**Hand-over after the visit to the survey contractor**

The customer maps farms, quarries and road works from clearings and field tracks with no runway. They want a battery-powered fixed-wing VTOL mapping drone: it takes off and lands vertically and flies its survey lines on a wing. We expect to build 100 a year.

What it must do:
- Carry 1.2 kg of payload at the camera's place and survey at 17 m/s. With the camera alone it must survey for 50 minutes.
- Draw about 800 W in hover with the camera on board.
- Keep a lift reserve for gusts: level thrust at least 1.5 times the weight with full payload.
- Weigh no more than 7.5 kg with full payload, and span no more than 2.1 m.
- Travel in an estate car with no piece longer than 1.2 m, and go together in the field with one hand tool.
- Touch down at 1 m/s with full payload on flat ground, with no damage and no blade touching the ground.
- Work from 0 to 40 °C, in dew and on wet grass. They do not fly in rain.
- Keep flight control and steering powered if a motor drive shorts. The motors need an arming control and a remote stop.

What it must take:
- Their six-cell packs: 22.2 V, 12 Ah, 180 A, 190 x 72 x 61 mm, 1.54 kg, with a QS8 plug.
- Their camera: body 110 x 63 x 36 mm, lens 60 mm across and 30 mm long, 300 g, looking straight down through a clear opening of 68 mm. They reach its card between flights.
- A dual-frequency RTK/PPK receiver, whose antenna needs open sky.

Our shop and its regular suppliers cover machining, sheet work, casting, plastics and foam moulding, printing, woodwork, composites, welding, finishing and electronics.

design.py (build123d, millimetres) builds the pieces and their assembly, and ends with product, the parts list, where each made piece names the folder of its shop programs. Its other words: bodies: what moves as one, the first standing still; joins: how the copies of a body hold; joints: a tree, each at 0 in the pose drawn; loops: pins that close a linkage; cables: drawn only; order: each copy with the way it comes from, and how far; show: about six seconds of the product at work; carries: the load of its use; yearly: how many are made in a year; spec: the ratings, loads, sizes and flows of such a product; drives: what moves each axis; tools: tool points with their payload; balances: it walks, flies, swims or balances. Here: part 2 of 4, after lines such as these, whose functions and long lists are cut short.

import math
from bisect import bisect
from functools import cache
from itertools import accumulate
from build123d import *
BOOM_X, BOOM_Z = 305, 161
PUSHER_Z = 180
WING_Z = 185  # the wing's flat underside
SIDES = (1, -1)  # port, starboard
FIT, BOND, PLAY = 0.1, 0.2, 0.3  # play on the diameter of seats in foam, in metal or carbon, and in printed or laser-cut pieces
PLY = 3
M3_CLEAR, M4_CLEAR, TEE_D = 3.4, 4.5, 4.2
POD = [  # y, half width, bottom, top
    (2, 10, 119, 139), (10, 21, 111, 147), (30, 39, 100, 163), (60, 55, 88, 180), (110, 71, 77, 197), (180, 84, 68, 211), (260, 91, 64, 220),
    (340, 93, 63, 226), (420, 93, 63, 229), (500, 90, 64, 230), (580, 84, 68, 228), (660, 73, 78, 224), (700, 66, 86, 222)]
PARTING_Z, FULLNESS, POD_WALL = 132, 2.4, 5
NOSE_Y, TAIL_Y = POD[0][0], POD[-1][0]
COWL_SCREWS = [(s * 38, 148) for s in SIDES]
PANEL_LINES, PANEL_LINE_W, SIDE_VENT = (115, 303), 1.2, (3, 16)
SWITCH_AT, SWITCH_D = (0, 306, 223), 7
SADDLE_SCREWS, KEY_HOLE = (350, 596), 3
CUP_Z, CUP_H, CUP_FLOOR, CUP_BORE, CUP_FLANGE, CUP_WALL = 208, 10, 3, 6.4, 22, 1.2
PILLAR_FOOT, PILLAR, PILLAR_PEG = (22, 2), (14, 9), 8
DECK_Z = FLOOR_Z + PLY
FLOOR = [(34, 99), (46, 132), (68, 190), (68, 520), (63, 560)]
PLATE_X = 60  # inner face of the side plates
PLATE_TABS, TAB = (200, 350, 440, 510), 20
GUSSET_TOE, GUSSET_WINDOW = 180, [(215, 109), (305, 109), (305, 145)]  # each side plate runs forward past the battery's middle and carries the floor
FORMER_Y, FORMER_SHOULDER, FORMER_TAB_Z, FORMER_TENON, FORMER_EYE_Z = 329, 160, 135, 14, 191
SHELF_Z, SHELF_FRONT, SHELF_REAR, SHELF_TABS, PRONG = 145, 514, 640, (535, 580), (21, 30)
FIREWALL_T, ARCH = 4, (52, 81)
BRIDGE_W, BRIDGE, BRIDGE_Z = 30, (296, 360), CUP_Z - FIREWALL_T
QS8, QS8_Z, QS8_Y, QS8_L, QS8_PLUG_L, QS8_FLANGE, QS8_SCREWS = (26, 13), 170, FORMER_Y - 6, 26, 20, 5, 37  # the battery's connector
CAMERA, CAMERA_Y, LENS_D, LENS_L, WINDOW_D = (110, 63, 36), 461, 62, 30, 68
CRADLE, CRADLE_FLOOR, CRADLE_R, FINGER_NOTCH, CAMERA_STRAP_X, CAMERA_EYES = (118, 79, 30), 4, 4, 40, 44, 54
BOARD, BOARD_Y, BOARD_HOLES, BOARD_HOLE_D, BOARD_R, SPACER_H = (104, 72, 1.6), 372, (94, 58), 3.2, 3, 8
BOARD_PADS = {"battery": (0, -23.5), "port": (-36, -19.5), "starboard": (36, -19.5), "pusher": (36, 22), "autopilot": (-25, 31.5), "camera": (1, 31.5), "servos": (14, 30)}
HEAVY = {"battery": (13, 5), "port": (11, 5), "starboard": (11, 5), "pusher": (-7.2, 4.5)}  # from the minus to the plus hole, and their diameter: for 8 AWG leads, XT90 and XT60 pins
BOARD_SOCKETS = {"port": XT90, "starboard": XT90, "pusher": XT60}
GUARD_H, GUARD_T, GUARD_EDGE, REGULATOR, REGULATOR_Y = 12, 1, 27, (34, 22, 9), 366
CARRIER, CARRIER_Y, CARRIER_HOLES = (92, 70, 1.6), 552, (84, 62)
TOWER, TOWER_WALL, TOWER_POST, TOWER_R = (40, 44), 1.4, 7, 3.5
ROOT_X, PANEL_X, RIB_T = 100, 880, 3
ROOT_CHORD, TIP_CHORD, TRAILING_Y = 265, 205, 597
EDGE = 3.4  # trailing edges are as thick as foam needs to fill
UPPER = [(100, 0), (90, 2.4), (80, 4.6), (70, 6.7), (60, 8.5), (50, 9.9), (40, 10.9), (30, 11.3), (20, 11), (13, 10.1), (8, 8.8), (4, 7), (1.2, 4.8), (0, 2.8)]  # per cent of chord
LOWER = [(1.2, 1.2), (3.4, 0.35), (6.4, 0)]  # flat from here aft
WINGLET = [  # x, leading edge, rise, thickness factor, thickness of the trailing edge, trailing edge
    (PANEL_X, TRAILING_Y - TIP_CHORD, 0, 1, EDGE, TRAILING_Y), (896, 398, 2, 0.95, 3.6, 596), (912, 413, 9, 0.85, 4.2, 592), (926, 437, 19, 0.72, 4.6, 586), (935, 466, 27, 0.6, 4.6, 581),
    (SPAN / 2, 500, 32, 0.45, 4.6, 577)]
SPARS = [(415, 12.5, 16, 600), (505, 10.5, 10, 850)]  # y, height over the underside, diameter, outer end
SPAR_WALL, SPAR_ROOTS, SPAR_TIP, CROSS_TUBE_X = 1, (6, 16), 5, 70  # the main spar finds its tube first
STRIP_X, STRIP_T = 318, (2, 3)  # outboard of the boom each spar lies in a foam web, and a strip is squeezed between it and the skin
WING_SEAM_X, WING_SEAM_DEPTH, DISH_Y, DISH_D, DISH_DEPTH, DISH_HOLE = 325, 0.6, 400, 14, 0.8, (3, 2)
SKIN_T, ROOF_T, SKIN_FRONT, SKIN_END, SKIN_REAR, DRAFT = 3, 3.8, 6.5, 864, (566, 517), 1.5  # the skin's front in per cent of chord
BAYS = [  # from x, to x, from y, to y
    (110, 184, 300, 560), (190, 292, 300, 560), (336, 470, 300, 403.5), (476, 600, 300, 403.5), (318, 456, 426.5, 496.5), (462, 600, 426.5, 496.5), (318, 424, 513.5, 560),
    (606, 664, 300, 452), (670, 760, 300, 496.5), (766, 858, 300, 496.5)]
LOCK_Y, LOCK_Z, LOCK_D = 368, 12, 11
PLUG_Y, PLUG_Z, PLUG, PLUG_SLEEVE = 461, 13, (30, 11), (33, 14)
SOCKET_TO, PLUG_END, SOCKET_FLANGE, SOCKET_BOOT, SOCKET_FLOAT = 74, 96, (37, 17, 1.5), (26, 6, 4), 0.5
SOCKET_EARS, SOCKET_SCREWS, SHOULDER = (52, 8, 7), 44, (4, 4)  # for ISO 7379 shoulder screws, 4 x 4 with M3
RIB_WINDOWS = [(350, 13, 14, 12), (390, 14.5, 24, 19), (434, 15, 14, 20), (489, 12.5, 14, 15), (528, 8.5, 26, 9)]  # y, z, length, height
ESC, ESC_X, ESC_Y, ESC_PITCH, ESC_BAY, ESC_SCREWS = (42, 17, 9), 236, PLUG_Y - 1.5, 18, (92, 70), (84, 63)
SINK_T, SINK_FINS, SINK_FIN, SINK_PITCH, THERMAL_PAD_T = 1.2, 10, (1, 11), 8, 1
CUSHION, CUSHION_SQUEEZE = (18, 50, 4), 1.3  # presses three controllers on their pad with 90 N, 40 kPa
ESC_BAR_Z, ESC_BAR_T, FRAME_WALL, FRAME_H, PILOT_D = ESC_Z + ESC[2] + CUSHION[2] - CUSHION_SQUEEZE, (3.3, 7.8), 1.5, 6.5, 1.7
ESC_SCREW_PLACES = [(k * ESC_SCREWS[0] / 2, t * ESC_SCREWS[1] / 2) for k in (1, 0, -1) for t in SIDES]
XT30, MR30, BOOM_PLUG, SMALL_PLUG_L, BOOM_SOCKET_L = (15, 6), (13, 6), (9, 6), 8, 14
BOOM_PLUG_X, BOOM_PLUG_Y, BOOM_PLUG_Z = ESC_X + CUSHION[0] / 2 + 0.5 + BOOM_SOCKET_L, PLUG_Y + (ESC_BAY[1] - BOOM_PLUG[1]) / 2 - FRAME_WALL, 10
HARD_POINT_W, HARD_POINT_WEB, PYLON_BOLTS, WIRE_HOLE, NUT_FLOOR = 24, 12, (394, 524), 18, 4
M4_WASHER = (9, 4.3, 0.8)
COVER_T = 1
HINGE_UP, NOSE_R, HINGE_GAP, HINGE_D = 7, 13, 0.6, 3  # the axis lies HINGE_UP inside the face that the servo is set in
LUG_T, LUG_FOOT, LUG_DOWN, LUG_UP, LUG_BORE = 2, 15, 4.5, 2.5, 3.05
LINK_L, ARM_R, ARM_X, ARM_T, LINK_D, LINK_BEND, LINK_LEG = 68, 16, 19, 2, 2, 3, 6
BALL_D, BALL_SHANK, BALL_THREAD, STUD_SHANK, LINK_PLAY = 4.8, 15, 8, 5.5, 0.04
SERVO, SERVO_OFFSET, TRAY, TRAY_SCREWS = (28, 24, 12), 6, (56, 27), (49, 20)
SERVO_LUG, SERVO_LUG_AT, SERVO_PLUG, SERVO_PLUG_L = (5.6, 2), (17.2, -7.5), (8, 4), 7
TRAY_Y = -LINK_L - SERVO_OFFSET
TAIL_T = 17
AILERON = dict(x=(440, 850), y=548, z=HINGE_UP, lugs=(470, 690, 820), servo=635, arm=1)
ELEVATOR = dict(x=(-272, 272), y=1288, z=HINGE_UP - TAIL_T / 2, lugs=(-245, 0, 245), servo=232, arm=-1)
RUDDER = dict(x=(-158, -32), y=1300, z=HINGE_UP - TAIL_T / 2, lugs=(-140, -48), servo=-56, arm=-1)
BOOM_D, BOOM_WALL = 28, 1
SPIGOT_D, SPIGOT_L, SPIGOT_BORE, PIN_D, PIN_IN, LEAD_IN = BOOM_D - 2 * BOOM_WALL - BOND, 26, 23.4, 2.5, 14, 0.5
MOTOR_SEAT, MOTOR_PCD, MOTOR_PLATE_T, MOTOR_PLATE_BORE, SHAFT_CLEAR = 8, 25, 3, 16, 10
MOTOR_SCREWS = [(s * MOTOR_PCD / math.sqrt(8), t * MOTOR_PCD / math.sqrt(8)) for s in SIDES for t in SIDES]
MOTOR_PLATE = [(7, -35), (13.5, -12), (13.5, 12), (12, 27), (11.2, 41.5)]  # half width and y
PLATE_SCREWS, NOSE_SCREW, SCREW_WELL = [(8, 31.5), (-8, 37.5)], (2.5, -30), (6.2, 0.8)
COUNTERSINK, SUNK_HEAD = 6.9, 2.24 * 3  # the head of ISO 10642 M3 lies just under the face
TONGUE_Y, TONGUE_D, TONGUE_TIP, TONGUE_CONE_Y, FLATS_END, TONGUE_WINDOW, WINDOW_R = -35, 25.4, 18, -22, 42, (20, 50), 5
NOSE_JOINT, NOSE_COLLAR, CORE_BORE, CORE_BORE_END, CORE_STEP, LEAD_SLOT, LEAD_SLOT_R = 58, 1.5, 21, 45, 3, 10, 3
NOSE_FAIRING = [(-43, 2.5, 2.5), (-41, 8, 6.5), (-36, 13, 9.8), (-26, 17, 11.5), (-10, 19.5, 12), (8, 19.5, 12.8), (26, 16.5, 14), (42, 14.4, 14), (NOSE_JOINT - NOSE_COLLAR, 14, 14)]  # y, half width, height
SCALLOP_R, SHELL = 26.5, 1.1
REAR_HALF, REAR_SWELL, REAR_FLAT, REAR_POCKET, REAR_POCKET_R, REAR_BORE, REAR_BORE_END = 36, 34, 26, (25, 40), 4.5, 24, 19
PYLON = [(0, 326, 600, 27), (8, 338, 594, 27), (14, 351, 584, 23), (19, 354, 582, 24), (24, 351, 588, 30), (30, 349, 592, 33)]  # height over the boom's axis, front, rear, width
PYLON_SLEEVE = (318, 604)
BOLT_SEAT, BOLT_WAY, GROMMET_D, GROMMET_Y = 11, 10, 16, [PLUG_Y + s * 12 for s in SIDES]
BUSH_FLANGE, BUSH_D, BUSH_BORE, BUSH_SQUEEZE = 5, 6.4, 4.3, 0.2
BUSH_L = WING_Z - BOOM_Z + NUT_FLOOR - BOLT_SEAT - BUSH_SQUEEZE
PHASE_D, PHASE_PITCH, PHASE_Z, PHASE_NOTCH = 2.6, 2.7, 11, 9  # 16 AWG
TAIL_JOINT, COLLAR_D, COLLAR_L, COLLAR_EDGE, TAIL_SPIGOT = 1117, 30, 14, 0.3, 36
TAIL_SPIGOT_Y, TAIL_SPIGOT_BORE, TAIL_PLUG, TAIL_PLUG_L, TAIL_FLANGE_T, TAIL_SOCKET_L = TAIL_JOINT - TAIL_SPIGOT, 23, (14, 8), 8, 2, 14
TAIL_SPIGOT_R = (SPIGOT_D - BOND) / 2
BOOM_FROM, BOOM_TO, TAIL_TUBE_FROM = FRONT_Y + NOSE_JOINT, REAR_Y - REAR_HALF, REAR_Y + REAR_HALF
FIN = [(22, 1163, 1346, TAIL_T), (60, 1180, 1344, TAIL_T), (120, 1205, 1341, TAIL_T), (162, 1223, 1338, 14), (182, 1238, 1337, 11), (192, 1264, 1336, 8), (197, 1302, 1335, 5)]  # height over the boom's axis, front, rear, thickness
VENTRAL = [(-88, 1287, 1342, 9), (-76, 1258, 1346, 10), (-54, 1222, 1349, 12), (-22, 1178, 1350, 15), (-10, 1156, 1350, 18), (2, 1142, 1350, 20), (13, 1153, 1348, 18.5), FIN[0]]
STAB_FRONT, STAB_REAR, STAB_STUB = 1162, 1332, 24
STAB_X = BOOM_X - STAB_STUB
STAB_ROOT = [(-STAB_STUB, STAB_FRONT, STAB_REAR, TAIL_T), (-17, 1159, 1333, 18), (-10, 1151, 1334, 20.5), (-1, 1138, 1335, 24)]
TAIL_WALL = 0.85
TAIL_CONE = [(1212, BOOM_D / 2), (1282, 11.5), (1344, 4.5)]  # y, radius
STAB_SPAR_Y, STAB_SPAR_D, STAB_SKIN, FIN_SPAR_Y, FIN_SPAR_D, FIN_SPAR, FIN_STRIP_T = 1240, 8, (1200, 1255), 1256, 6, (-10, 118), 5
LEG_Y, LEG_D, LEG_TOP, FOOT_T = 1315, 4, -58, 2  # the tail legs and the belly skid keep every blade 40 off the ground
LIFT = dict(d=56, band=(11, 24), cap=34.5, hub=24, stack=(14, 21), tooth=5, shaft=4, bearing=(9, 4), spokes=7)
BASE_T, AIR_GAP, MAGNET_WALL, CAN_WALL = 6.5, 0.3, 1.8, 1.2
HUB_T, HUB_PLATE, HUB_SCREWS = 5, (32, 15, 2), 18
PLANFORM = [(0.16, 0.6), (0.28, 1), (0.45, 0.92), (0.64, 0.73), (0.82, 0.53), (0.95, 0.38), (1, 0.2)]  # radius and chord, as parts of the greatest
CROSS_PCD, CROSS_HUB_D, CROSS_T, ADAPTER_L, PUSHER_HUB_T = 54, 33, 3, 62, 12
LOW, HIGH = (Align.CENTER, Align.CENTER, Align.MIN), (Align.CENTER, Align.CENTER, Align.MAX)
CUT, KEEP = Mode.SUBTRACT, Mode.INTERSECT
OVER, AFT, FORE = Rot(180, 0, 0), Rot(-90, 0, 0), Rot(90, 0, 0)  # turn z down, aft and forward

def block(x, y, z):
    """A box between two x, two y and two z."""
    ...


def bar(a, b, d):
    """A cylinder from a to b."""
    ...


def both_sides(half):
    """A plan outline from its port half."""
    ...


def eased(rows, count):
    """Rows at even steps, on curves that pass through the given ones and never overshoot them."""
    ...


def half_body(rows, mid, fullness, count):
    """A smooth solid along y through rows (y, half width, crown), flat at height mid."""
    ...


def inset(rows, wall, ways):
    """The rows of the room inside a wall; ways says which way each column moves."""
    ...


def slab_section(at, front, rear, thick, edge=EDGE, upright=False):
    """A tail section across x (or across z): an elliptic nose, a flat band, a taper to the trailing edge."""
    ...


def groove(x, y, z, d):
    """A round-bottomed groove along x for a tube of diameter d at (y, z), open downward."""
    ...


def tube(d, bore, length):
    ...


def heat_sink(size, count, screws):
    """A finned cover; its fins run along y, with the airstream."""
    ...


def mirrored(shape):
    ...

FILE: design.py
def make_side_plate():
    """Flat: x is the drone's y, y its z."""
    (main_y, main_z, main_d, _), (rear_y, rear_z, rear_d, _) = SPARS
    rear = SHELF_TABS[-1] + TAB / 2 + 7
    with BuildPart() as plate:
        with BuildSketch() as side:
            Polygon((GUSSET_TOE, DECK_Z + 8), (GUSSET_TOE, DECK_Z), (FLOOR[-1][1] - 10, DECK_Z), (rear, SHELF_Z - 10), (rear, SHELF_Z + 12), (rear_y + 9, WING_Z + rear_z + rear_d / 2 + 4),
                    (main_y - 7, WING_Z + main_z + main_d / 2 + 5), (LOCK_Y - 10, WING_Z + LOCK_Z + 9), (LOCK_Y - 16, FORMER_SHOULDER + 14), align=None)
            fillet(side.vertices().filter_by_position(Axis.Y, DECK_Z + 1, 300), 4)
            with Locations(*((y, DECK_Z) for y in PLATE_TABS)):
                Rectangle(TAB, 2 * PLY)
            for y, z, d, _ in SPARS:
                with Locations((y, WING_Z + z)):
                    Circle(d / 2 + SPAR_WALL + PLAY / 2, mode=CUT)
            with Locations((LOCK_Y, WING_Z + LOCK_Z)):
                Circle(M4_CLEAR / 2, mode=CUT)
            with Locations((PLUG_Y, WING_Z + PLUG_Z)):
                RectangleRounded(PLUG[0] + 2 * SOCKET_FLOAT, PLUG[1] + 2 * SOCKET_FLOAT, 2.5 + SOCKET_FLOAT, mode=CUT)
                with GridLocations(SOCKET_SCREWS, 0, 2, 1):
                    Circle(SHOULDER[0] / 2 + SOCKET_FLOAT, mode=CUT)
            with Locations((FORMER_Y + PLY / 2, FORMER_TAB_Z)):
                Rectangle(PLY + PLAY, TAB + PLAY, mode=CUT)
            with Locations(*((y, SHELF_Z + PLY / 2) for y in SHELF_TABS)):
                Rectangle(TAB + PLAY, PLY + PLAY, mode=CUT)
            with Locations((428, 132)):
                with GridLocations(44, 0, 4, 1):
                    RectangleRounded(35, 46, 6, mode=CUT)
            with Locations((445, 172)):
                with GridLocations(26, 0, 7, 1):
                    RectangleRounded(19, 16, 4, mode=CUT)  # the harness is tied to these
            with Locations((535, 122)):
                RectangleRounded(30, 26, 6, mode=CUT)
        extrude(amount=PLY)
        with BuildSketch() as window:
            Polygon(*GUSSET_WINDOW, align=None)
            fillet(window.vertices(), 4)
        extrude(amount=PLY, mode=CUT)
    return plate.part


def make_former():
    """Flat: y is the drone's z. It carries the battery's socket and the bridge plate, and stands with a strut over each side wall of the skid's tower."""
    with BuildPart() as former:
        with BuildSketch():
            Polygon(*both_sides([(PLATE_X, DECK_Z), (PLATE_X, FORMER_SHOULDER), (BRIDGE_W / 2, BRIDGE_Z), (FORMER_TENON / 2, BRIDGE_Z), (FORMER_TENON / 2, CUP_Z - PLAY)]), align=None)
            with Locations((0, FORMER_TAB_Z)):
                Rectangle(2 * (PLATE_X + PLY), TAB)
            with Locations((0, QS8_Z)):
                RectangleRounded(QS8[0] + PLAY, QS8[1] + PLAY, 2, mode=CUT)
                with GridLocations(QS8_SCREWS, 0, 2, 1):
                    Circle(M3_CLEAR / 2, mode=CUT)
            with Locations((0, FORMER_EYE_Z)):
                Circle(5, mode=CUT)
            with Locations((0, 130)):
                RectangleRounded(TOWER[0] - 10, 46, 6, mode=CUT)
                with GridLocations(TOWER[0] + 36, 0, 2, 1):
                    RectangleRounded(30, 46, 6, mode=CUT)
        extrude(amount=PLY)
    return former.part


def make_bridge_plate():
    """On top of the former: it takes the push on the arming switch, and the saddle's front screw."""
    with BuildPart() as plate:
        with BuildSketch():
            with Locations((0, sum(BRIDGE) / 2)):
                RectangleRounded(BRIDGE_W, BRIDGE[1] - BRIDGE[0], 5)
            with Locations((0, FORMER_Y + PLY / 2)):
                Rectangle(FORMER_TENON + PLAY, PLY + PLAY, mode=CUT)
            with Locations(SWITCH_AT[:2], (0, SADDLE_SCREWS[0])):
                Circle(TEE_D / 2, mode=CUT)
        extrude(amount=FIREWALL_T)
    return plate.part


def make_shelf():
    """Its two prongs locate the firewall and tie it to the frame."""
    end = TAIL_Y + FIREWALL_T
    with BuildPart() as shelf:
        with BuildSketch():
            Polygon(*both_sides([(PLATE_X, SHELF_FRONT), (PLATE_X, SHELF_REAR - 35), (PLATE_X - 8, SHELF_REAR), (PRONG[1] + 6, SHELF_REAR), (PRONG[1], end - 20), (PRONG[1], end),
                                 (PRONG[0], end), (PRONG[0], SHELF_REAR)]), align=None)
            with Locations(*((0, y) for y in SHELF_TABS)):
                Rectangle(2 * (PLATE_X + PLY), TAB)
            with Locations((0, CARRIER_Y)):
                RectangleRounded(68, 56, 8, mode=CUT)
                with GridLocations(*CARRIER_HOLES, 2, 2):
                    Circle(M3_CLEAR / 2, mode=CUT)
            with Locations((0, SADDLE_SCREWS[1])):
                Circle(PILLAR_PEG / 2, mode=CUT)
            with Locations((45, SHELF_REAR - 14)):
                Circle(3.5, mode=CUT)  # the antenna lead's way down
        extrude(amount=PLY)
    return shelf.part


def make_firewall():
    """Flat: y is the drone's z."""
    _, w, bottom, top = POD[-1]
    with BuildPart() as firewall:
        with BuildSketch() as face:
            Polygon(*both_sides([(26, bottom + 9), (w - 7, PARTING_Z - 18), (w - 5, PARTING_Z + 30), (w - 23, top - 21), (16, top - 5)]), align=None)
            fillet(face.vertices(), 15)
            with Locations((0, PUSHER_Z)):
                Circle(MOTOR_PCD / 2 + 4.5, mode=CUT)
                with PolarLocations(CROSS_PCD / 2, 4, 45):
                    Circle(M3_CLEAR / 2, mode=CUT)
            with Locations(*COWL_SCREWS):
                Circle(TEE_D / 2, mode=CUT)
            with Locations((0, PARTING_Z - 2)):
                RectangleRounded(54, 44, 10, mode=CUT)
                with Locations((0, -4)):
                    with GridLocations(86, 0, 2, 1):
                        RectangleRounded(16, 22, 6, mode=CUT)
            with Locations((0, SHELF_Z + PLY / 2)):
                Rectangle(2 * PRONG[1] + PLAY, PLY + PLAY, mode=CUT)
        extrude(amount=FIREWALL_T)
    return firewall.part


def make_cradle():
    """A notch in each long wall bares the camera's card and ports, and takes a finger."""
    with BuildPart() as cradle:
        Box(*CRADLE, align=LOW)
        with BuildSketch(Plane.XY.offset(CRADLE_FLOOR)):
            RectangleRounded(CAMERA[0], CAMERA[1], CRADLE_R)
            Rectangle(FINGER_NOTCH, CRADLE[1])
        extrude(amount=CRADLE[2], mode=CUT)
        Cylinder(LENS_D / 2 - 1, CRADLE[2], align=LOW, mode=CUT)
    return cradle.part


def lead_hole(name, pole):
    """Where the plus (1) or minus (-1) of a heavy lead or socket is soldered in."""
    x, y = BOARD_PADS[name]
    return x, y + pole * HEAVY[name][0] / 2


def make_power_board():
    with BuildPart() as board:
        with BuildSketch():
            RectangleRounded(BOARD[0], BOARD[1], BOARD_R)
            with GridLocations(*BOARD_HOLES, 2, 2):
                Circle(BOARD_HOLE_D / 2, mode=CUT)
            for name, (_, d) in HEAVY.items():
                with Locations(*(lead_hole(name, pole) for pole in SIDES)):
                    Circle(d / 2, mode=CUT)
        extrude(amount=BOARD[2])
    return board.part


def make_board_cover():
    """Keeps drips and dropped screws off the power board; it stands on the board's face, and only the plugs and the battery's leads pass it."""
    with BuildPart() as cover:
        with BuildSketch(Plane.XY.offset(GUARD_H)):
            RectangleRounded(BOARD[0], BOARD[1], BOARD_R)
            with Locations((-7, GUARD_EDGE + 10)):
                RectangleRounded(58, 20, 2, mode=CUT)
            with Locations(BOARD_PADS["servos"]):
                RectangleRounded(12, 12, 1, mode=CUT)
            with Locations((0, lead_hole("battery", 1)[1] - 15)):
                SlotCenterToCenter(30, 7.5, rotation=90, mode=CUT)
            for name, size in BOARD_SOCKETS.items():
                with Locations(BOARD_PADS[name]):
                    RectangleRounded(size[1] + 1, size[0] + 1, 2, mode=CUT)
        extrude(amount=GUARD_T)
        with GridLocations(*BOARD_HOLES, 2, 2):
            Cylinder(3.5, GUARD_H, align=LOW)
            Cylinder(M3_CLEAR / 2, GUARD_H + GUARD_T, align=LOW, mode=CUT)
    return cover.part


def make_cross_mount():
    with BuildPart() as cross:
        with BuildSketch():
            Circle(CROSS_HUB_D / 2)
            for turn in (45, -45):
                SlotCenterToCenter(CROSS_PCD, 10, rotation=turn)
            Circle(5.5, mode=CUT)
            for circle in (MOTOR_PCD, CROSS_PCD):
                with PolarLocations(circle / 2, 4, 45):
                    Circle(M3_CLEAR / 2, mode=CUT)
        extrude(amount=CROSS_T)
    return cross.part


# ================================================================ control surfaces
def hinge_cuts(flap):
    """What a fixed surface gives up to its flap and servo: the cove, the lugs' slots and the servo's pocket."""
    (x0, x1), y, z, r = flap["x"], flap["y"], flap["z"], NOSE_R + HINGE_GAP
    lip = (y - r * math.cos(math.radians(50)), z + r * math.sin(math.radians(50)))
    with BuildPart() as cove:
        with BuildSketch(Plane.YZ.offset(x0 - 1)):
            with BuildLine():
                TangentArc((y - r, z), lip, tangent=(0, 1))
                Polyline(lip, (lip[0], z + 30), (y + 80, z + 30), (y + 80, z - 30), (y - r, z - 30), (y - r, z))
            make_face()
        extrude(amount=x1 - x0 + 2, dir=(1, 0, 0))
    slots = [block((x - (LUG_T + FIT) / 2, x + (LUG_T + FIT) / 2), (y - r - LUG_FOOT, y), (z - 30, z + LUG_UP)) for x in flap["lugs"]]
    with BuildPart() as pocket:
        with BuildSketch(Plane.XY.offset(z + SERVO[2] / 2)):
            with Locations((flap["servo"], y + TRAY_Y)):
                RectangleRounded(TRAY[0] + FIT, TRAY[1] + FIT, 3)
        extrude(amount=-30)
    return [cove.part, *slots, pocket.part]


def flap_from(skin, flap):
    """A flap with a round nose, a groove for its hinge rod, notches for the lugs and a slot for the horn."""
    (x0, x1), y, z = flap["x"], flap["y"], flap["z"]
    horn = flap["servo"] + flap["arm"] * ARM_X
    with BuildPart() as piece:
        with BuildSketch(Plane.YZ.offset(x0)):
            with Locations((y + 40, z)):
                SlotCenterToCenter(80, 2 * NOSE_R)
        extrude(amount=x1 - x0)
        add(skin, mode=KEEP)
        add(groove((x0 + 4, x1 - 4), y, z, HINGE_D), mode=CUT)
        for x in flap["lugs"]:
            add(block((x - LUG_T / 2 - 0.5, x + LUG_T / 2 + 0.5), (y - 20, y + 5), (z - 20, z + 20)), mode=CUT)
        add(block((horn - (ARM_T + FIT) / 2, horn + (ARM_T + FIT) / 2), (y - 7, y + 16), (z - 20, z + 1)), mode=CUT)
    return piece.part


def make_hinge_lug():
    back = -NOSE_R - HINGE_GAP
    with BuildPart() as lug:
        with BuildSketch(Plane.YZ):
            Polygon((back - LUG_FOOT, -LUG_DOWN), (back, -LUG_DOWN), (0, -LUG_UP), (0, LUG_UP), (back - LUG_FOOT, LUG_UP), align=None)
            Circle(3.3)
            Circle(LUG_BORE / 2, mode=CUT)  # reamed
        extrude(amount=LUG_T / 2, both=True)
    return lug.part


def make_horn():
    with BuildPart() as horn:
        with BuildSketch(Plane.YZ):
            Polygon((-6.9, 1), (-6.9, -5), (-3.2, -ARM_R), (3.2, -ARM_R), (15.9, -3), (15.9, 1), align=None)
            with Locations((0, -ARM_R)):
                Circle(3.4)
                Circle((LINK_D + PLAY) / 2, mode=CUT)
            with Locations((0, 2)):
                SlotCenterToCenter(4, HINGE_D + PLAY, rotation=90, mode=CUT)
        extrude(amount=ARM_T / 2, both=True)
    return horn.part


def make_servo_tray():
    """A frame with four screw bosses for the cover; two ribs at each end locate the servo, and two pads take the screws of its lugs."""
    with BuildPart() as tray:
        with BuildSketch():
            RectangleRounded(*TRAY, 3)
            Rectangle(SERVO[0] + PLAY, SERVO[1] + PLAY, mode=CUT)
            Rectangle(2 * ARM_X, SERVO[1] - 3, mode=CUT)
            with GridLocations(2 * ARM_X, 0, 2, 1):
                Rectangle(ARM_T + 2.4, SERVO[1] + PLAY, mode=CUT)
            Rectangle(TRAY[0] - 3, 12, mode=CUT)
            with GridLocations(*TRAY_SCREWS, 2, 2):
                Circle(0.85, mode=CUT)
        extrude(amount=SERVO[2] / 2, both=True)
        x, y = SERVO_LUG_AT
        for s in SIDES:
            add(block((s * (SERVO[0] + PLAY) / 2, s * (TRAY_SCREWS[0] / 2 - 2)), (-TRAY[1] / 2, y + SERVO_LUG[0] / 2), (SERVO_LUG[1] / 2, SERVO[2] / 2)))
            with Locations((s * x, y)):
                Cylinder(0.85, SERVO[2], mode=CUT)
        with Locations((0, 0, -2.5)):
            with GridLocations(TRAY[0], 0, 2, 1):
                Box(6, 6, 10, align=LOW, mode=CUT)  # the lead's way out
    return tray.part


def make_servo_cover():
    with BuildPart() as cover:
        with BuildSketch():
            RectangleRounded(*TRAY, 3)
            with GridLocations(*TRAY_SCREWS, 2, 2):
                Circle(1.2, mode=CUT)
            with Locations((ARM_X, SERVO_OFFSET - 1)):
                RectangleRounded(3.4, 14.6, 0.5, mode=CUT)
        extrude(amount=COVER_T / 2, both=True)
    return cover.part


def make_pushrod():
    """Along y; one end is bent toward -x through the servo's arm, the other is threaded M2 for the ball link, which sets the flap's neutral. The bend keeps the thread from turning."""
    with BuildPart() as rod:
        with BuildLine() as path:
            FilletPolyline((-LINK_BEND - LINK_LEG, -LINK_L), (0, -LINK_L), (0, BALL_THREAD - BALL_SHANK), radius=LINK_BEND)
        with BuildSketch(Plane.YZ.offset(-LINK_BEND - LINK_LEG)):
            with Locations((-LINK_L, 0)):
                Circle(LINK_D / 2)
        sweep(path=path.wire())
    return rod.part


# ================================================================ wing: z = 0 is its flat underside
def spacing(points):
    return [0, *accumulate(math.sqrt(math.dist(a, b)) for a, b in zip(points, points[1:]))]


def chord_at(x):
    return ROOT_CHORD + (TIP_CHORD - ROOT_CHORD) * (x - ROOT_X) / (PANEL_X - ROOT_X)


def station(x, per_cent):
    return TRAILING_Y - chord_at(x) * (1 - per_cent / 100)


def wing_points(x, front, rise=0, factor=1, edge=EDGE, rear=TRAILING_Y):
    chord = rear - front
    return [Vector(x, front + f * chord / 100, rise + factor * h * chord / 100 + (edge * f / 100 if k < len(UPPER) else 0)) for k, (f, h) in enumerate(UPPER + LOWER)]


def wing_section(x, *row):
    points = wing_points(x, *row)
    heel = Vector(x, points[0].Y, points[-1].Z)
    curve = Edge.make_spline(points, [(points[1] - points[0]).normalized(), Vector(0, 1, 0)], parameters=spacing(UPPER + LOWER))
    return Wire([curve, Edge.make_line(points[-1], heel), Edge.make_line(heel, points[0])])


@cache
def wing_panel():
    return Solid.make_loft([wing_section(x, station(x, 0)) for x in (ROOT_X + RIB_T, PANEL_X)], ruled=True)


@cache
def wing_room():
    """The room under the wing's roof, from 8 to 90 per cent of the chord."""
    wires = []
    for x in (ROOT_X, PANEL_X):
        roof = [p - Vector(0, 0, ROOF_T) for p in wing_points(x, station(x, 0))[1:11]]
        wires.append(Wire([Edge.make_spline(roof, parameters=spacing(UPPER[1:11])), *Wire.make_polygon([roof[-1], (x, roof[-1].Y - 0.6, -5), (x, roof[0].Y, -5), roof[0]], close=False).edges()]))
    return Solid.make_loft(wires, ruled=True)


def skin_plan(gap=0):
    root, step, end = ROOT_X + RIB_T, AILERON["x"][0] - 10 - gap, SKIN_END - gap
    return [(root, station(root, SKIN_FRONT) + gap), (end, station(end, SKIN_FRONT) + gap), (end, SKIN_REAR[1] - gap), (step, SKIN_REAR[1] - gap), (step, SKIN_REAR[0] - gap), (root, SKIN_REAR[0] - gap)]


@cache
def hard_point_blank(gap=0):
    front, rear = PYLON_BOLTS[0] - 8 - gap, PYLON_BOLTS[1] + 8 + gap
    with BuildPart() as blank:
        with BuildSketch(Plane.YZ):
            Polygon((front, -50 * gap), (rear, -50 * gap), (rear, 11), (SPARS[1][0] + 4, 17.5), (SPARS[0][0] + 6, 23.5), (SPARS[0][0] - 6, 23.5), (front, 16), align=None)
        extrude(amount=HARD_POINT_WEB / 2 + gap, both=True)
        add(block((-HARD_POINT_W / 2 - gap, HARD_POINT_W / 2 + gap), (front, rear), (-50 * gap, SKIN_T)))
    return blank.part


@cache
def make_port_wing():
    """A moulding with bays and grooves that open downward; the flat skin closes them. Outboard of the boom the spars lie in unbroken webs."""
    with BuildPart() as bays:
        for x0, x1, front, rear in BAYS:
            with BuildSketch(Plane.XY.offset(SKIN_T - 1)):
                Polygon((x0, front), (x1, front), (x1, rear), (x0, rear), align=None)
            extrude(amount=30, taper=DRAFT)
        add(wing_room(), mode=KEEP)
    with BuildPart() as wing:
        add(wing_panel())
        add(Solid.make_loft([wing_section(*row) for row in eased(WINGLET, 9)]))
        with BuildSketch():
            Polygon(*skin_plan(), align=None)
        extrude(amount=SKIN_T, both=True, mode=CUT)
        add(bays.part, mode=CUT)
        add([groove((0, end), y, z, d) for y, z, d, end in SPARS], mode=CUT)
        add(Pos(BOOM_X, 0, 0) * hard_point_blank(FIT / 2), mode=CUT)
        add(block((0, BOOM_X + 20), (PLUG_Y - 29, PLUG_Y + 29), (-5, PLUG_Z + 6)), mode=CUT)  # wire ways
        add(block((BOOM_X, AILERON["servo"]), (AILERON["y"] + TRAY_Y - 4, AILERON["y"] + TRAY_Y + 4), (-5, 12)), mode=CUT)
        add(block((ESC_X - ESC_BAY[0] / 2, ESC_X + ESC_BAY[0] / 2), (PLUG_Y - ESC_BAY[1] / 2, PLUG_Y + ESC_BAY[1] / 2), (-5, ESC_BAR_Z)), mode=CUT)
        add(hinge_cuts(AILERON), mode=CUT)
        seam = block((WING_SEAM_X - PANEL_LINE_W / 2, WING_SEAM_X + PANEL_LINE_W / 2), (station(WING_SEAM_X, 1.2), station(WING_SEAM_X, 96)), (4, 40))
        dish, hole = (bar((WING_SEAM_X, DISH_Y, 10), (WING_SEAM_X, DISH_Y, 40), d) for d in (DISH_D, DISH_HOLE[0]))
        for mark, depth in ((seam, WING_SEAM_DEPTH), (dish, DISH_DEPTH), (hole, DISH_HOLE[1])):  # the seam just outboard of the boom, and a dished plug on it
            add(mark - wing_panel().moved(Pos(0, 0, -depth)), mode=CUT)
    return wing.part


def make_starboard_wing():
    return mirrored(make_port_wing())


def make_wing_skin():
    with BuildPart() as skin:
        with BuildSketch():
            Polygon(*skin_plan(FIT), align=None)
            with Locations((ESC_X, PLUG_Y)):
                Rectangle(ESC_BAY[0] + FIT, ESC_BAY[1] + FIT, mode=CUT)
            with Locations((BOOM_X, sum(PYLON_BOLTS) / 2)):
                Rectangle(HARD_POINT_W + 0.4, PYLON_BOLTS[1] - PYLON_BOLTS[0] + 16.4, mode=CUT)
            with Locations((AILERON["servo"], AILERON["y"] + TRAY_Y)):
                RectangleRounded(TRAY[0] + 0.4, TRAY[1] + 0.4, 3, mode=CUT)
        extrude(amount=SKIN_T)
    return skin.part


def make_spar_strip(k):
    """Closes the groove under the main (0) or rear (1) spar, and is glued to spar, web and skin."""
    _, _, d, end = SPARS[k]
    with BuildPart() as strip:
        Box(end - STRIP_X - 1, d, STRIP_T[k], align=LOW)
    return strip.part


def make_spar_tip(k):
    """A hollow cone that leads the main (0) or rear (1) spar into its cross tube; z = 0 is the spar's end."""
    r = SPARS[k][2] / 2
    plug = r - SPAR_WALL - PLAY / 2
    with BuildPart() as tip:
        with BuildSketch(Plane.XZ):
            Polygon((r - 3.2, -SPAR_TIP), (r - 2, -SPAR_TIP), (r - FIT, 0), (plug, 0), (plug, SPAR_TIP), (plug - 0.3, SPAR_TIP + 1), (plug - 1.2, SPAR_TIP + 1), (plug - 1.2, -1), align=None)
        revolve(axis=Axis.Z)
    return tip.part


@cache
def make_port_aileron():
    return flap_from(wing_panel(), AILERON)


def make_starboard_aileron():
    return mirrored(make_port_aileron())


@cache
def make_port_root_rib():
    """Closes the wing's root; its lock pin and plug sleeve reach in between saddle and deck."""
    inner = PLATE_X + PLY
    with BuildPart() as rib:
        add(Solid.make_loft([wing_section(x, station(x, 0)) for x in (ROOT_X, ROOT_X + RIB_T)], ruled=True))
        with BuildSketch(Plane.YZ.offset(inner)):
            with Locations((LOCK_Y, LOCK_Z)):
                Circle(LOCK_D / 2)
        extrude(amount=ROOT_X - inner)
        with BuildSketch(Plane.YZ.offset(SOCKET_TO + 8)):
            with Locations((PLUG_Y, PLUG_Z)):
                RectangleRounded(*PLUG_SLEEVE, 4)
        extrude(amount=ROOT_X - SOCKET_TO - 8)
        chamfer(rib.faces().sort_by(Axis.X)[0].edges(), 0.8)
        with BuildSketch(Plane.YZ):
            with Locations((PLUG_Y, PLUG_Z)):
                RectangleRounded(PLUG[0] + PLAY, PLUG[1] + PLAY, 2.5)
            for y, z, d, _ in SPARS:
                with Locations((y, z)):
                    Circle((d + PLAY) / 2)
            with Locations((LOCK_Y, LOCK_Z)):
                Circle(2.5)
            for y, z, length, height in RIB_WINDOWS:
                with Locations((y, z)):
                    RectangleRounded(length, height, 4)
        extrude(amount=ROOT_X + RIB_T, mode=CUT)
    return rib.part


def make_starboard_root_rib():
    return mirrored(make_port_root_rib())

def make_hard_point():
    """Ties the pylon's bolts to both spars; the wires turn down through it."""
    with BuildPart() as point:
        add(hard_point_blank())
        with BuildSketch(Plane.YZ):
            for y, z, d, _ in SPARS:
                with Locations((y, z)):
                    Circle((d + PLAY) / 2)
            with Locations((PLUG_Y, 10)):
                RectangleRounded(60, 14, 4)
        extrude(amount=HARD_POINT_W, both=True, mode=CUT)
        with BuildSketch():
            with Locations((0, PLUG_Y)):
                RectangleRounded(WIRE_HOLE, 52, 5)
            with Locations(*((0, y) for y in PYLON_BOLTS)):
                Circle((BUSH_D + PLAY) / 2)
        extrude(amount=8, mode=CUT)
        with Locations(*((0, y, NUT_FLOOR) for y in PYLON_BOLTS)):
            Box(HARD_POINT_W, M4_WASHER[0] + PLAY, M4_WASHER[2] + PLAY, align=LOW, mode=CUT)  # the washer slides in under the nut
        with BuildSketch(Plane.XY.offset(NUT_FLOOR)):
            with Locations(*((0, y) for y in PYLON_BOLTS)):
                RegularPolygon(3.5 + PLAY / 2, 6, major_radius=False)
        extrude(amount=30, mode=CUT)
    return point.part


def make_esc_frame():
    """Its arched bar backs the cushion that carries the three speed controllers, so that the cover comes off bare; two of the cover's screws pull straight on the bar's posts."""
    (w, length), post, (end, crown) = ESC_BAY, ESC_BAY[1] - ESC_SCREWS[1] - 0.4, ESC_BAR_T
    with BuildPart() as frame:
        with BuildSketch(Plane.XY.offset(SINK_T)):
            RectangleRounded(w, length, 1)
            RectangleRounded(w - 2 * FRAME_WALL, length - 2 * FRAME_WALL, 1, mode=CUT)
            with GridLocations(*ESC_SCREWS, 2, 2):
                RectangleRounded(6, post, 1.5)
        extrude(amount=FRAME_H)
        with Locations((0, 0, SINK_T + 2)):
            Box(w + 2, ESC_SCREWS[1] - 7, FRAME_H, align=LOW, mode=CUT)  # the leads' ways
        with BuildSketch(Plane.YZ):
            with BuildLine():
                back = ThreePointArc((length / 2, ESC_BAR_Z + end), (0, ESC_BAR_Z + crown), (-length / 2, ESC_BAR_Z + end))
                Polyline(back @ 1, (-length / 2, SINK_T), (length / 2, SINK_T), back @ 0)
            make_face()
            with Locations((0, ESC_BAR_Z / 2)):
                Rectangle(length - 2 * post, ESC_BAR_Z, mode=CUT)
            with Locations((BOOM_PLUG_Y - PLUG_Y - 2, BOOM_PLUG_Z)):
                SlotCenterToCenter(4, 3.4, mode=CUT)  # for the tail's lead
        extrude(amount=CUSHION[0] / 2, both=True)
        reach = BOOM_PLUG_X - ESC_X  # a wall on each side takes the boom's socket
        add(block((-reach, reach), (length / 2 - FRAME_WALL, length / 2), (SINK_T, BOOM_PLUG_Z + BOOM_PLUG[0] / 2)))
        with Locations(*((x, y, SINK_T) for x, y in ESC_SCREW_PLACES)):
            Cylinder(PILOT_D / 2, FRAME_H, align=LOW, mode=CUT)
    return frame.part


def make_esc_cover():
    """Also the heat sink of the three speed controllers."""
    return heat_sink(ESC_BAY, SINK_FINS, ESC_SCREW_PLACES)


def make_pad(size):
    with BuildPart() as pad:
        Box(*size, align=LOW)
    return pad.part


# ================================================================ booms: the origin lies on the boom's axis
def pylon_section(z, front, rear, width):
    shape = [(1, 0.07), (0.8, 0.62), (0.55, 0.95), (0.3, 1), (0.1, 0.95), (0.03, 0.68), (0, 0)]
    shape += [(f, -w) for f, w in shape[-2::-1]]
    points = [Vector(w * width / 2, front + f * (rear - front), z) for f, w in shape]
    return Wire([Edge.make_spline(points, parameters=spacing([(f * 17, w) for f, w in shape])), Edge.make_line(points[-1], points[0])])


def make_pylon():
    """A sleeve that is bonded round the boom, and a hollow fairing up to the wing; two bushes pin it to the boom, and bear on solid blocks above it."""
    top, r, (front, rear) = WING_Z - BOOM_Z, BOOM_D / 2, PYLON_SLEEVE
    inboard = BOOM_X - PYLON[-1][3] / 2
    seat = Solid.extrude(Face(wing_section(-20, station(inboard, 0), top)), (40, 0, 0))
    with BuildPart() as room:
        add(Solid.make_loft([pylon_section(z, a + 4, b - 16, w - 2.8) for z, a, b, w in eased(PYLON, 8)]))
        add(block((-20, 20), (PYLON_BOLTS[0] - 22, rear), (2, top + 2)), mode=KEEP)
        for y in PYLON_BOLTS:
            add(block((-20, 20), (y - 7.5, y + 7.5), (0, 40)), mode=CUT)
    with BuildPart() as pylon:
        with BuildSketch():
            Polygon((0, front), (r + 1, front), (r + 1.3, front + 25), (r + 1.3, rear - 25), (r + 1, rear), (0, rear), align=None)
        revolve(axis=Axis.Y)
        add(Solid.make_loft([pylon_section(*row) for row in eased(PYLON, 8)]))
        add(seat, mode=CUT)
        add(block((-20, 20), (station(inboard, 12), rear + 10), (top, 60)), mode=CUT)
        add(room.part, mode=CUT)
        with BuildSketch():  # the bore, with a lead-in at the end that goes on first
            bore = r + PLAY / 2
            Polygon((0, front - 1), (bore, front - 1), (bore, rear - 2), (bore + 0.45, rear + 1), (0, rear + 1), align=None)
        revolve(axis=Axis.Y, mode=CUT)
        add([bar((0, y, -30), (0, y, z), d) for y in PYLON_BOLTS for z, d in ((40, BUSH_D + PLAY), (BOLT_SEAT + BUSH_FLANGE, BOLT_WAY + BOND))], mode=CUT)
    return pylon.part


def make_pylon_bush():
    """Its head pins boom and pylon together and its stem pilots the wing; once the nylon is squeezed, the bolt's preload runs through the stem to the washer."""
    with BuildPart() as bush:
        Cylinder((BOLT_WAY - FIT) / 2, BUSH_FLANGE, align=LOW)
        Cylinder(BUSH_D / 2, BUSH_L, align=LOW)
        chamfer([face.outer_wire().edge() for face in bush.faces().filter_by(Axis.Z).sort_by(Axis.Z)[1:]], COLLAR_EDGE)
        Cylinder(BUSH_BORE / 2, BUSH_L, align=LOW, mode=CUT)
    return bush.part


def boom_tube(length, cross_holes, top_holes):
    """Along y, with upright holes (y, diameter) through both walls, or (y, z, diameter) through the wall at z only."""
    with BuildPart() as boom:
        with BuildSketch(Plane.XZ):
            Circle(BOOM_D / 2)
            Circle(BOOM_D / 2 - BOOM_WALL, mode=CUT)
        extrude(amount=-length)
        add([bar((0, y, -BOOM_D), (0, y, BOOM_D), d) for y, d in cross_holes], mode=CUT)
        add([bar((0, y, 0), (0, y, z), d) for y, z, d in top_holes], mode=CUT)
    return boom.part


BOOM_L, TAIL_TUBE_L, PIN_HOLE = BOOM_TO - BOOM_FROM, TAIL_JOINT - TAIL_TUBE_FROM, PIN_D + 0.1
BOOM_HOLES = [(PIN_IN, PIN_HOLE), (BOOM_L - PIN_IN, PIN_HOLE), *((y - BOOM_FROM, BOLT_WAY) for y in PYLON_BOLTS)], [(y - BOOM_FROM, BOOM_D, GROMMET_D) for y in GROMMET_Y]
TAIL_TUBE_HOLES = [(PIN_IN, PIN_HOLE)], [(TAIL_TUBE_L - COLLAR_L / 2, -BOOM_D, M3_CLEAR)]


def make_boom():
    return boom_tube(BOOM_L, *BOOM_HOLES)


def make_tail_tube():
    return boom_tube(TAIL_TUBE_L, *TAIL_TUBE_HOLES)


def make_nose_core():
    """A spigot for the boom, and a tongue that runs on under both motors, so that each plate is screwed down ahead of its motor and behind it; y = 0 is the rotors' axis."""
    r, end, collar, flat = SPIGOT_D / 2, NOSE_JOINT + SPIGOT_L, NOSE_JOINT - NOSE_COLLAR, MOTOR_SEAT - MOTOR_PLATE_T
    with BuildPart() as core:
        with BuildSketch():
            Polygon((0, TONGUE_Y), (TONGUE_TIP / 2, TONGUE_Y), (TONGUE_D / 2, TONGUE_CONE_Y), (TONGUE_D / 2, collar), (BOOM_D / 2, collar), (BOOM_D / 2, NOSE_JOINT), (r, NOSE_JOINT), (r, end - LEAD_IN),
                    (r - LEAD_IN, end), (SPIGOT_BORE / 2, end), (SPIGOT_BORE / 2, NOSE_JOINT + CORE_STEP), (CORE_BORE / 2, NOSE_JOINT + CORE_STEP), (CORE_BORE / 2, CORE_BORE_END), (0, CORE_BORE_END), align=None)
        revolve(axis=Axis.Y)
        add([block((-20, 20), (TONGUE_Y - 1, FLATS_END), (s * flat, s * 20)) for s in SIDES], mode=CUT)
        for s in SIDES:  # the motors' leads come up through these slots
            with BuildSketch(Plane.XY.offset(s * flat)):
                with Locations((0, collar)):
                    RectangleRounded(LEAD_SLOT, collar - FLATS_END + LEAD_SLOT, LEAD_SLOT_R, align=(Align.CENTER, Align.MAX))
            extrude(amount=s * 20, mode=CUT)
        with BuildSketch():
            RectangleRounded(*TONGUE_WINDOW, WINDOW_R)
        extrude(amount=20, both=True, mode=CUT)
        with Locations(*((s * x, y) for x, y in (*PLATE_SCREWS, NOSE_SCREW) for s in SIDES)):
            Cylinder(1.5, 20, mode=CUT)
        with Locations((0, NOSE_JOINT + PIN_IN)):
            Cylinder(PIN_HOLE / 2, 40, mode=CUT)
    return core.part


def motor_plate_plan(gap=0):
    with BuildSketch() as plan:
        Polygon(*both_sides(MOTOR_PLATE), align=None)
        fillet([v for v in plan.vertices() if v.Y < MOTOR_PLATE[1][1] - 1 or v.Y > MOTOR_PLATE[-2][1] + 1], 3)
        offset(amount=gap)
    return plan.sketch


def make_motor_plate(sunk=True):
    """The motor's screws are sunk from below, so that it lies flat on the tongue, and the nose screw from above; the blank has no countersinks."""
    with BuildPart() as plate:
        with BuildSketch():
            add(motor_plate_plan())
            Circle(MOTOR_PLATE_BORE / 2, mode=CUT)
            with Locations(*PLATE_SCREWS, NOSE_SCREW, *MOTOR_SCREWS):
                Circle(M3_CLEAR / 2, mode=CUT)
        extrude(amount=MOTOR_PLATE_T)
        if sunk:
            with Locations(*(Pos(*at) * OVER for at in MOTOR_SCREWS), Pos(*NOSE_SCREW, MOTOR_PLATE_T)):
                CounterSinkHole(M3_CLEAR / 2, COUNTERSINK / 2, MOTOR_PLATE_T, 90)
    return plate.part


def make_nose_fairing():
    """Half of the boom's nose, scalloped for the motor; the same piece above and below. The plates key the two halves, and the motors' feet shut them in; it keeps the nose screw, which a key reaches through the small hole."""
    rows = inset(NOSE_FAIRING, SHELL, (-1, -1))[1:]
    rows[-1] = (rows[-1][0] + 1, *rows[-1][1:])
    with BuildPart() as room:
        add(half_body(rows, -0.3, 2.1, 14))
        with Locations((0, 0, MOTOR_SEAT - MOTOR_PLATE_T)):
            Cylinder(SCALLOP_R + SHELL, 20, align=LOW, mode=CUT)
        with Locations(*((x, y, MOTOR_SEAT - 1) for x, y in PLATE_SCREWS)):  # wells keep the leads out of the screws' way
            Cylinder(SCREW_WELL[0] / 2 + SCREW_WELL[1], 20, align=LOW, mode=CUT)
    with BuildPart() as fairing:
        add(half_body(NOSE_FAIRING, 0, 2.1, 18))
        with Locations((0, 0, MOTOR_SEAT)):
            Cylinder(SCALLOP_R, 20, align=LOW, mode=CUT)
        add(room.part, mode=CUT)
        extrude(motor_plate_plan(PLAY / 2), amount=MOTOR_SEAT + 0.05, mode=CUT)
        add(block((-PHASE_NOTCH / 2, PHASE_NOTCH / 2), (SCALLOP_R - 2, SCALLOP_R + 3), (MOTOR_SEAT - 1, PHASE_Z + PHASE_D / 2 + 0.2)), mode=CUT)  # the motor's three leads
        with Locations(*((x, y, MOTOR_SEAT) for x, y in PLATE_SCREWS)):
            Cylinder(SCREW_WELL[0] / 2, 20, align=LOW, mode=CUT)
        with Locations(NOSE_SCREW):
            Cylinder(KEY_HOLE / 2, 20, align=LOW, mode=CUT)
    return fairing.part


def make_rear_mount():
    """Joins boom and tail tube, and seats a lift motor whose screws are reached from below."""
    r, end = SPIGOT_D / 2, REAR_HALF + SPIGOT_L
    with BuildPart() as mount:
        with BuildSketch():
            with BuildLine():
                ThreePointArc((BOOM_D / 2, -REAR_HALF), (REAR_SWELL / 2, 0), (BOOM_D / 2, REAR_HALF))
                half = [(BOOM_D / 2, REAR_HALF), (r, REAR_HALF), (r, end - LEAD_IN), (r - LEAD_IN, end), (REAR_BORE / 2, end), (REAR_BORE / 2, REAR_BORE_END), (0, REAR_BORE_END)]
                Polyline(*half, *((x, -y) for x, y in reversed(half)))
            make_face()
        revolve(axis=Axis.Y)
        add(block((-20, 20), (-REAR_FLAT, REAR_FLAT), (MOTOR_SEAT, 20)), mode=CUT)
        with BuildSketch(Plane.XY.offset(MOTOR_SEAT - MOTOR_PLATE_T)):
            RectangleRounded(*REAR_POCKET, REAR_POCKET_R)
        extrude(amount=-30, mode=CUT)
        Cylinder(SHAFT_CLEAR / 2, 40, mode=CUT)
        with PolarLocations(MOTOR_PCD / 2, 4, 45):
            Cylinder(M3_CLEAR / 2, 40, mode=CUT)
        with GridLocations(0, 2 * (REAR_HALF + PIN_IN), 1, 2):
            Cylinder(PIN_HOLE / 2, 40, mode=CUT)
    return mount.part


def make_tail_collar():
    """Along z; a ferrule on the tail tube's end, under the head of the tail's lock screw."""
    with BuildPart() as collar:
        add(tube(COLLAR_D, BOOM_D + BOND, COLLAR_L))
        chamfer(collar.edges().filter_by(GeomType.CIRCLE).group_by(SortBy.RADIUS)[-1], COLLAR_EDGE)
        add(bar((0, 0, COLLAR_L / 2), (0, -COLLAR_D, COLLAR_L / 2), M3_CLEAR), mode=CUT)
    return collar.part


# ================================================================ tail
@cache
def make_port_tail_root():
    """A hollow cone with the ventral fin, the roots of fin and stabilizer, and a spigot for the tail tube."""
    r, start, lock, top = TAIL_SPIGOT_R, TAIL_SPIGOT_Y, TAIL_JOINT - COLLAR_L / 2, FIN[0][0]
    with BuildPart() as room:
        with BuildSketch():
            with BuildLine():
                cone = Spline(*((c - TAIL_WALL, y) for y, c in TAIL_CONE), tangents=((0, 1), (-0.15, 1)))
                Polyline(cone @ 1, (0, TAIL_CONE[-1][0]), (0, start - 1), (TAIL_SPIGOT_BORE / 2, start - 1), (TAIL_SPIGOT_BORE / 2, TAIL_JOINT + 4), (BOOM_D / 2 - TAIL_WALL, TAIL_JOINT + 14), cone @ 0)
            make_face()
        revolve(axis=Axis.Y)
        add(block((-20, 20), (TAIL_CONE[-1][0] - 12, 1400), (-20, 20)), mode=CUT)
        add(Solid.make_loft([slab_section(z, a + 2.2, b - 5, t - 2 * TAIL_WALL, 1.8, True) for z, a, b, t in eased(VENTRAL, 12)]) & block((-20, 20), (0, 1400), (VENTRAL[0][0] + 2, top - 1)))
        add(Solid.make_loft([slab_section(x, a + 2.2, b - 5, t - 2 * TAIL_WALL, 1.8) for x, a, b, t in STAB_ROOT]) & block((1 - STAB_STUB, -2), (0, 1400), (-20, 20)))
        add(bar((-30, STAB_SPAR_Y, 0), (30, STAB_SPAR_Y, 0), STAB_SPAR_D + 3), mode=CUT)
        add([bar((0, FIN_SPAR_Y, FIN_SPAR[0] - 2), (0, FIN_SPAR_Y, 30), FIN_SPAR_D + 3), block((-30, 30), (FIN_SPAR_Y - 0.7, FIN_SPAR_Y + 0.7), (FIN_SPAR[0] - 1, 5))], mode=CUT)
        add(block((-20, 20), (LEG_Y - 4, LEG_Y + 4), (-100, LEG_TOP + 2)), mode=CUT)
        add(bar((0, lock, -20), (0, lock, 7 - r), 8), mode=CUT)
        add(Pos(0, start + TAIL_FLANGE_T, 0) * AFT * tube(BOOM_D, TAIL_SPIGOT_BORE - 3, 1.5), mode=CUT)  # the plug's shoulder
    with BuildPart() as root:
        with BuildSketch():
            with BuildLine():
                cone = Spline(*((c, y) for y, c in TAIL_CONE), tangents=((0, 1), (-0.15, 1)))
                tip = TangentArc(cone @ 1, (0, TAIL_CONE[-1][0] + 4), tangent=cone % 1)
                Polyline(tip @ 1, (0, start), (r - 0.8, start), (r, start + 1.5), (r, TAIL_JOINT), (BOOM_D / 2, TAIL_JOINT), cone @ 0)
            make_face()
        revolve(axis=Axis.Y)
        add(Solid.make_loft([slab_section(*row, upright=True) for row in eased(VENTRAL, 12)]))
        add(Solid.make_loft([slab_section(*row) for row in STAB_ROOT]))
        add(room.part, mode=CUT)
        add(bar((-30, STAB_SPAR_Y, 0), (8, STAB_SPAR_Y, 0), STAB_SPAR_D + PLAY), mode=CUT)
        add(bar((0, FIN_SPAR_Y, FIN_SPAR[0]), (0, FIN_SPAR_Y, 30), FIN_SPAR_D + PLAY), mode=CUT)
        add(bar((0, LEG_Y, -100), (0, LEG_Y, LEG_TOP), LEG_D + PLAY), mode=CUT)
        add(bar((0, lock, -20), (0, lock, 8 - r), 4), mode=CUT)
        add(bar((0, RUDDER["y"] + TRAY_Y, top - 4), (0, RUDDER["y"] + TRAY_Y, 30), 9), mode=CUT)  # ways for the servo leads
        add(bar((-30, ELEVATOR["y"] + TRAY_Y, 0), (4 - STAB_STUB, ELEVATOR["y"] + TRAY_Y, 0), 9), mode=CUT)
    return root.part


def make_starboard_tail_root():
    return mirrored(make_port_tail_root())


@cache
def fin_body():
    """Lying: its height runs along -x."""
    return Solid.make_loft([slab_section(-h, *row) for h, *row in eased(FIN, 16)])


def make_fin():
    lead = RUDDER["y"] + TRAY_Y
    with BuildPart() as fin:
        add(fin_body())
        add(hinge_cuts(RUDDER), mode=CUT)
        add(groove((0, -FIN_SPAR[1]), FIN_SPAR_Y, 0, FIN_SPAR_D), mode=CUT)
        add(groove((0, RUDDER["servo"]), lead, 0, 4), mode=CUT)
    return fin.part


def make_fin_strip():
    with BuildPart() as strip:
        Box(FIN_SPAR[1] - FIN[0][0] - FIT, FIN_SPAR_D, FIN_STRIP_T, align=(Align.MIN, Align.CENTER, Align.MIN))
    return strip.part


def make_rudder():
    return flap_from(fin_body(), RUDDER)


@cache
def stabilizer_body():
    return Solid.extrude(Face(slab_section(-STAB_X, STAB_FRONT, STAB_REAR, TAIL_T)), (2 * STAB_X, 0, 0))


def make_stabilizer():
    under, (front, rear) = -TAIL_T / 2, STAB_SKIN
    with BuildPart() as stabilizer:
        add(stabilizer_body())
        add(block((-STAB_X - 1, STAB_X + 1), (front - 4, rear), (under - 5, under + SKIN_T)), mode=CUT)
        with BuildSketch(Plane.XY.offset(under)):
            with Locations((-38, (front + rear) / 2 - 2)):
                with GridLocations(94, 0, 5, 1):
                    Rectangle(88, rear - front - 2)
        extrude(amount=TAIL_T - 3.6, taper=DRAFT, mode=CUT)
        add(groove((-BOOM_X, BOOM_X), STAB_SPAR_Y, 0, STAB_SPAR_D), mode=CUT)
        add(groove((ELEVATOR["servo"], BOOM_X), ELEVATOR["y"] + TRAY_Y, 0, 5), mode=CUT)
        add(hinge_cuts(ELEVATOR), mode=CUT)
    return stabilizer.part


def make_stabilizer_skin():
    front, rear = STAB_SKIN[0] - 4 + FIT, STAB_SKIN[1] - FIT
    with BuildPart() as skin:
        with BuildSketch():
            with Locations((0, (front + rear) / 2)):
                Rectangle(2 * STAB_X, rear - front)
            with Locations((ELEVATOR["servo"], ELEVATOR["y"] + TRAY_Y)):
                RectangleRounded(TRAY[0] + 0.4, TRAY[1] + 0.4, 3, mode=CUT)
        extrude(amount=SKIN_T)
    return skin.part


def make_elevator():
    return flap_from(stabilizer_body(), ELEVATOR)


def make_hub_plate():
    with BuildPart() as plate:
        with BuildSketch():
            SlotOverall(*HUB_PLATE[:2])
            Circle(2, mode=CUT)
            with GridLocations(HUB_SCREWS, 0, 2, 1):
                Circle(M3_CLEAR / 2, mode=CUT)
        extrude(amount=HUB_PLATE[2])
    return plate.part


# ================================================================ bought: outrunner motors, along z from the mounting face
def bearing_levels(m):
    return 3, m["band"][1] + 1 - m["bearing"][1]


def make_motor_base(m):
    """The fixed end: four feet and a guard ring round the bearing tube."""
    r, (bore, width), (lower, upper), guard = m["d"] / 2 - 2, m["bearing"], bearing_levels(m), m["band"][0] - 0.8
    with BuildPart() as base:
        with BuildSketch(Plane.XZ):
            Polygon((0, 0), (r - 1.5, 0), (r, 3), (r, guard - 1), (r - 2.5, guard - 1), (r - 3, 3), (0, 3), align=None)
        revolve(axis=Axis.Z)
        with BuildSketch():
            for turn in (45, -45):
                Rectangle(m["d"], 8, rotation=turn)
        extrude(amount=guard, mode=KEEP)
        add(Pos(0, 0, guard - 2) * tube(2 * r, 2 * r - 4, 2))
        Cylinder(MOTOR_PCD / 2 + 3, BASE_T, align=LOW)
        Cylinder(bore / 2 + 2, upper + width, align=LOW)
        Cylinder(bore / 2 - 0.7, 60, mode=CUT)
        Cylinder(bore / 2, lower + width, align=LOW, mode=CUT)
        with Locations((0, 0, upper)):
            Cylinder(bore / 2, width, align=LOW, mode=CUT)
        with PolarLocations(MOTOR_PCD / 2, 4, 45):
            Cylinder(1.5, BASE_T, align=LOW, mode=CUT)
    return base.part


def make_motor_stator(m):
    """Twelve laminated teeth with their coils."""
    r, core, (z0, z1) = m["d"] / 2 - CAN_WALL - MAGNET_WALL - AIR_GAP, m["bearing"][0] / 2 + 2, m["stack"]
    root = r * 0.62
    with BuildPart() as stator:
        with BuildSketch(Plane.XY.offset(z0)):
            Circle(r)
            Circle(r - 1.2, mode=CUT)
            with PolarLocations(r, 12, 15):
                Rectangle(4, 1.6, mode=CUT)
            with PolarLocations((r + root) / 2 - 1, 12):
                Rectangle(r - root + 0.6, m["tooth"])
            Circle(root)
            Circle(core, mode=CUT)
        extrude(amount=z1 - z0)
        with Locations((0, 0, (z0 + z1) / 2)):
            with PolarLocations((r + root) / 2 - 0.7, 12):
                add(Solid.extrude(Face(Wire.make_ellipse(root * 0.25, (z1 - z0) / 2 + 3, Plane.YZ.offset(1.2 - (r - root) / 2))), (r - root - 2.4, 0, 0)))
    return stator.part


def make_motor_can(m):
    """The steel ring with its fourteen magnets."""
    inner, (z0, z1) = m["d"] / 2 - CAN_WALL, m["band"]
    with BuildPart() as can:
        add(Pos(0, 0, z0) * tube(m["d"], 2 * inner, z1 - z0))
        with BuildSketch(Plane.XY.offset(m["stack"][0] - 1)):
            with PolarLocations(inner - MAGNET_WALL, 14):
                Rectangle(MAGNET_WALL, inner * 0.33, align=(Align.MIN, Align.CENTER))
        extrude(amount=m["stack"][1] - m["stack"][0] + 2)
    return can.part


def make_motor_bell(m):
    """The spoked end, with the propeller's seat."""
    r, hub, rim, top = m["d"] / 2, m["hub"] / 2, m["band"][1], m["cap"]
    with BuildPart() as bell:
        with BuildSketch(Plane.XZ):
            Polygon((r, rim), (r, rim + 1.6), (r - 1.5, rim + 2.6), (hub, top - 2.5), (hub, top), (m["shaft"] / 2, top), (m["shaft"] / 2, rim + 1.1), (m["shaft"] / 2 + 0.8, rim + 1.1),
                    (m["shaft"] / 2 + 2, rim + 3), (hub, rim + 3), (r - 2.2, rim + 0.4), (r - 2.2, rim), align=None)
        revolve(axis=Axis.Z)
        with BuildSketch():
            Circle(r - 2.6)
            Circle(hub + 0.8, mode=CUT)
            with PolarLocations(r / 2, m["spokes"]):
                Rectangle(r, 3.6, mode=CUT)
        extrude(amount=top, mode=CUT)
        if m is LIFT:
            with GridLocations(HUB_SCREWS, 0, 2, 1):
                Cylinder(1.5, top, align=LOW, mode=CUT)
        else:  # the M6 propeller adapter
            with Locations((0, 0, top)):
                Cylinder(hub, ADAPTER_L - top, align=LOW)
                Cylinder(3, ADAPTER_L - top + PUSHER_HUB_T + 11, align=LOW)
    return bell.part


def make_motor_shaft(m):
    """With the collar that keeps the bell on; the lift motor's shaft stands out as the propeller's pilot."""
    with BuildPart() as shaft:
        with Locations((0, 0, 1)):
            Cylinder(m["shaft"] / 2, m["cap"] - 1 + (3 if m is LIFT else 0), align=LOW)
            Cylinder(m["shaft"] / 2 + 1, 1.9, align=LOW)
    return shaft.part


def make_motor_bearing(m):
    return tube(m["bearing"][0], m["shaft"] + 0.04, m["bearing"][1])


def make_propeller(size, hand, blades=2):
    """Thrust along z; hand 1 turns anticlockwise about z."""
    diameter, pitch, chord = size
    back, face = [(0.5, 0.1), (0.38, 0.5), (0.12, 0.68), (-0.2, 0.52), (-0.5, 0.1)], [(-0.5, -0.1), (-0.2, -0.14), (0.12, -0.3), (0.38, -0.3), (0.5, -0.1)]
    rows = [(7 if blades > 2 else 12, 10, 3.4, 0), (18, 11, 3.4, 6)]
    rows += [(r := f * diameter / 2 + 8 * (1 - f) ** 6, c * chord, 3.6 - 2.5 * f, min(math.degrees(math.atan(pitch / (2 * math.pi * r))), 14 + 22 * c)) for f, c in PLANFORM]
    wires = []
    for r, c, t, twist in eased(rows, 22):
        cos, sin = math.cos(math.radians(twist)), math.sin(math.radians(twist))
        a, b = ([Vector(r, hand * (u * c * cos - w * t * sin), u * c * sin + (w - 0.18) * t * cos) for u, w in side] for side in (back, face))
        wires.append(Wire([Edge.make_spline(a, parameters=[0, 1, 2, 3, 4]), Edge.make_line(a[-1], b[0]), Edge.make_spline(b, parameters=[0, 1, 2, 3, 4]), Edge.make_line(b[-1], a[0])]))
    with BuildPart() as propeller:
        with PolarLocations(0, blades):
            add(Solid.make_loft(wires))
        if blades == 2:
            with BuildSketch():
                SlotOverall(HUB_PLATE[0] + 2, HUB_PLATE[1] + 2)
            extrude(amount=HUB_T / 2, both=True)
            Cylinder(LIFT["shaft"] / 2 + 0.02, 20, mode=CUT)
            with GridLocations(HUB_SCREWS, 0, 2, 1):
                Cylinder(1.6, 20, mode=CUT)
        else:
            Cylinder(12, PUSHER_HUB_T)
            Cylinder(3.05, 20, mode=CUT)
    return propeller.part


# ================================================================ bought: electrics
def case(size, radius):
    with BuildPart() as piece:
        with BuildSketch():
            RectangleRounded(size[0], size[1], radius)
        extrude(amount=size[2])
    return piece.part


def across(x, y, z):
    """A place whose z points outboard, and whose y points up."""
    s = math.copysign(1, x)
    return Location(Plane((x, y, z), x_dir=(0, s, 0), z_dir=(s, 0, 0)))


def keyed(size, grip=0):
    """The mouth of a connector, or with a grip its nose, from z = 0 down; two cut corners key it."""
    rim, key, depth = (1.5 if size[1] >= 8 else 0.8) - grip, size[1] / 5, 8 if size[1] >= 8 else 4.5
    a, b = size[0] / 2 - rim, size[1] / 2 - rim
    with BuildPart() as shape:
        with BuildSketch():
            Polygon((-a, -b), (a - key, -b), (a, key - b), (a, b - key), (a - key, b), (-a, b), align=None)
        extrude(amount=0.5 * (grip > 0) - depth)
        if grip:
            chamfer(shape.faces().sort_by(Axis.Z)[0].edges(), size[1] / 14)
    return shape.part
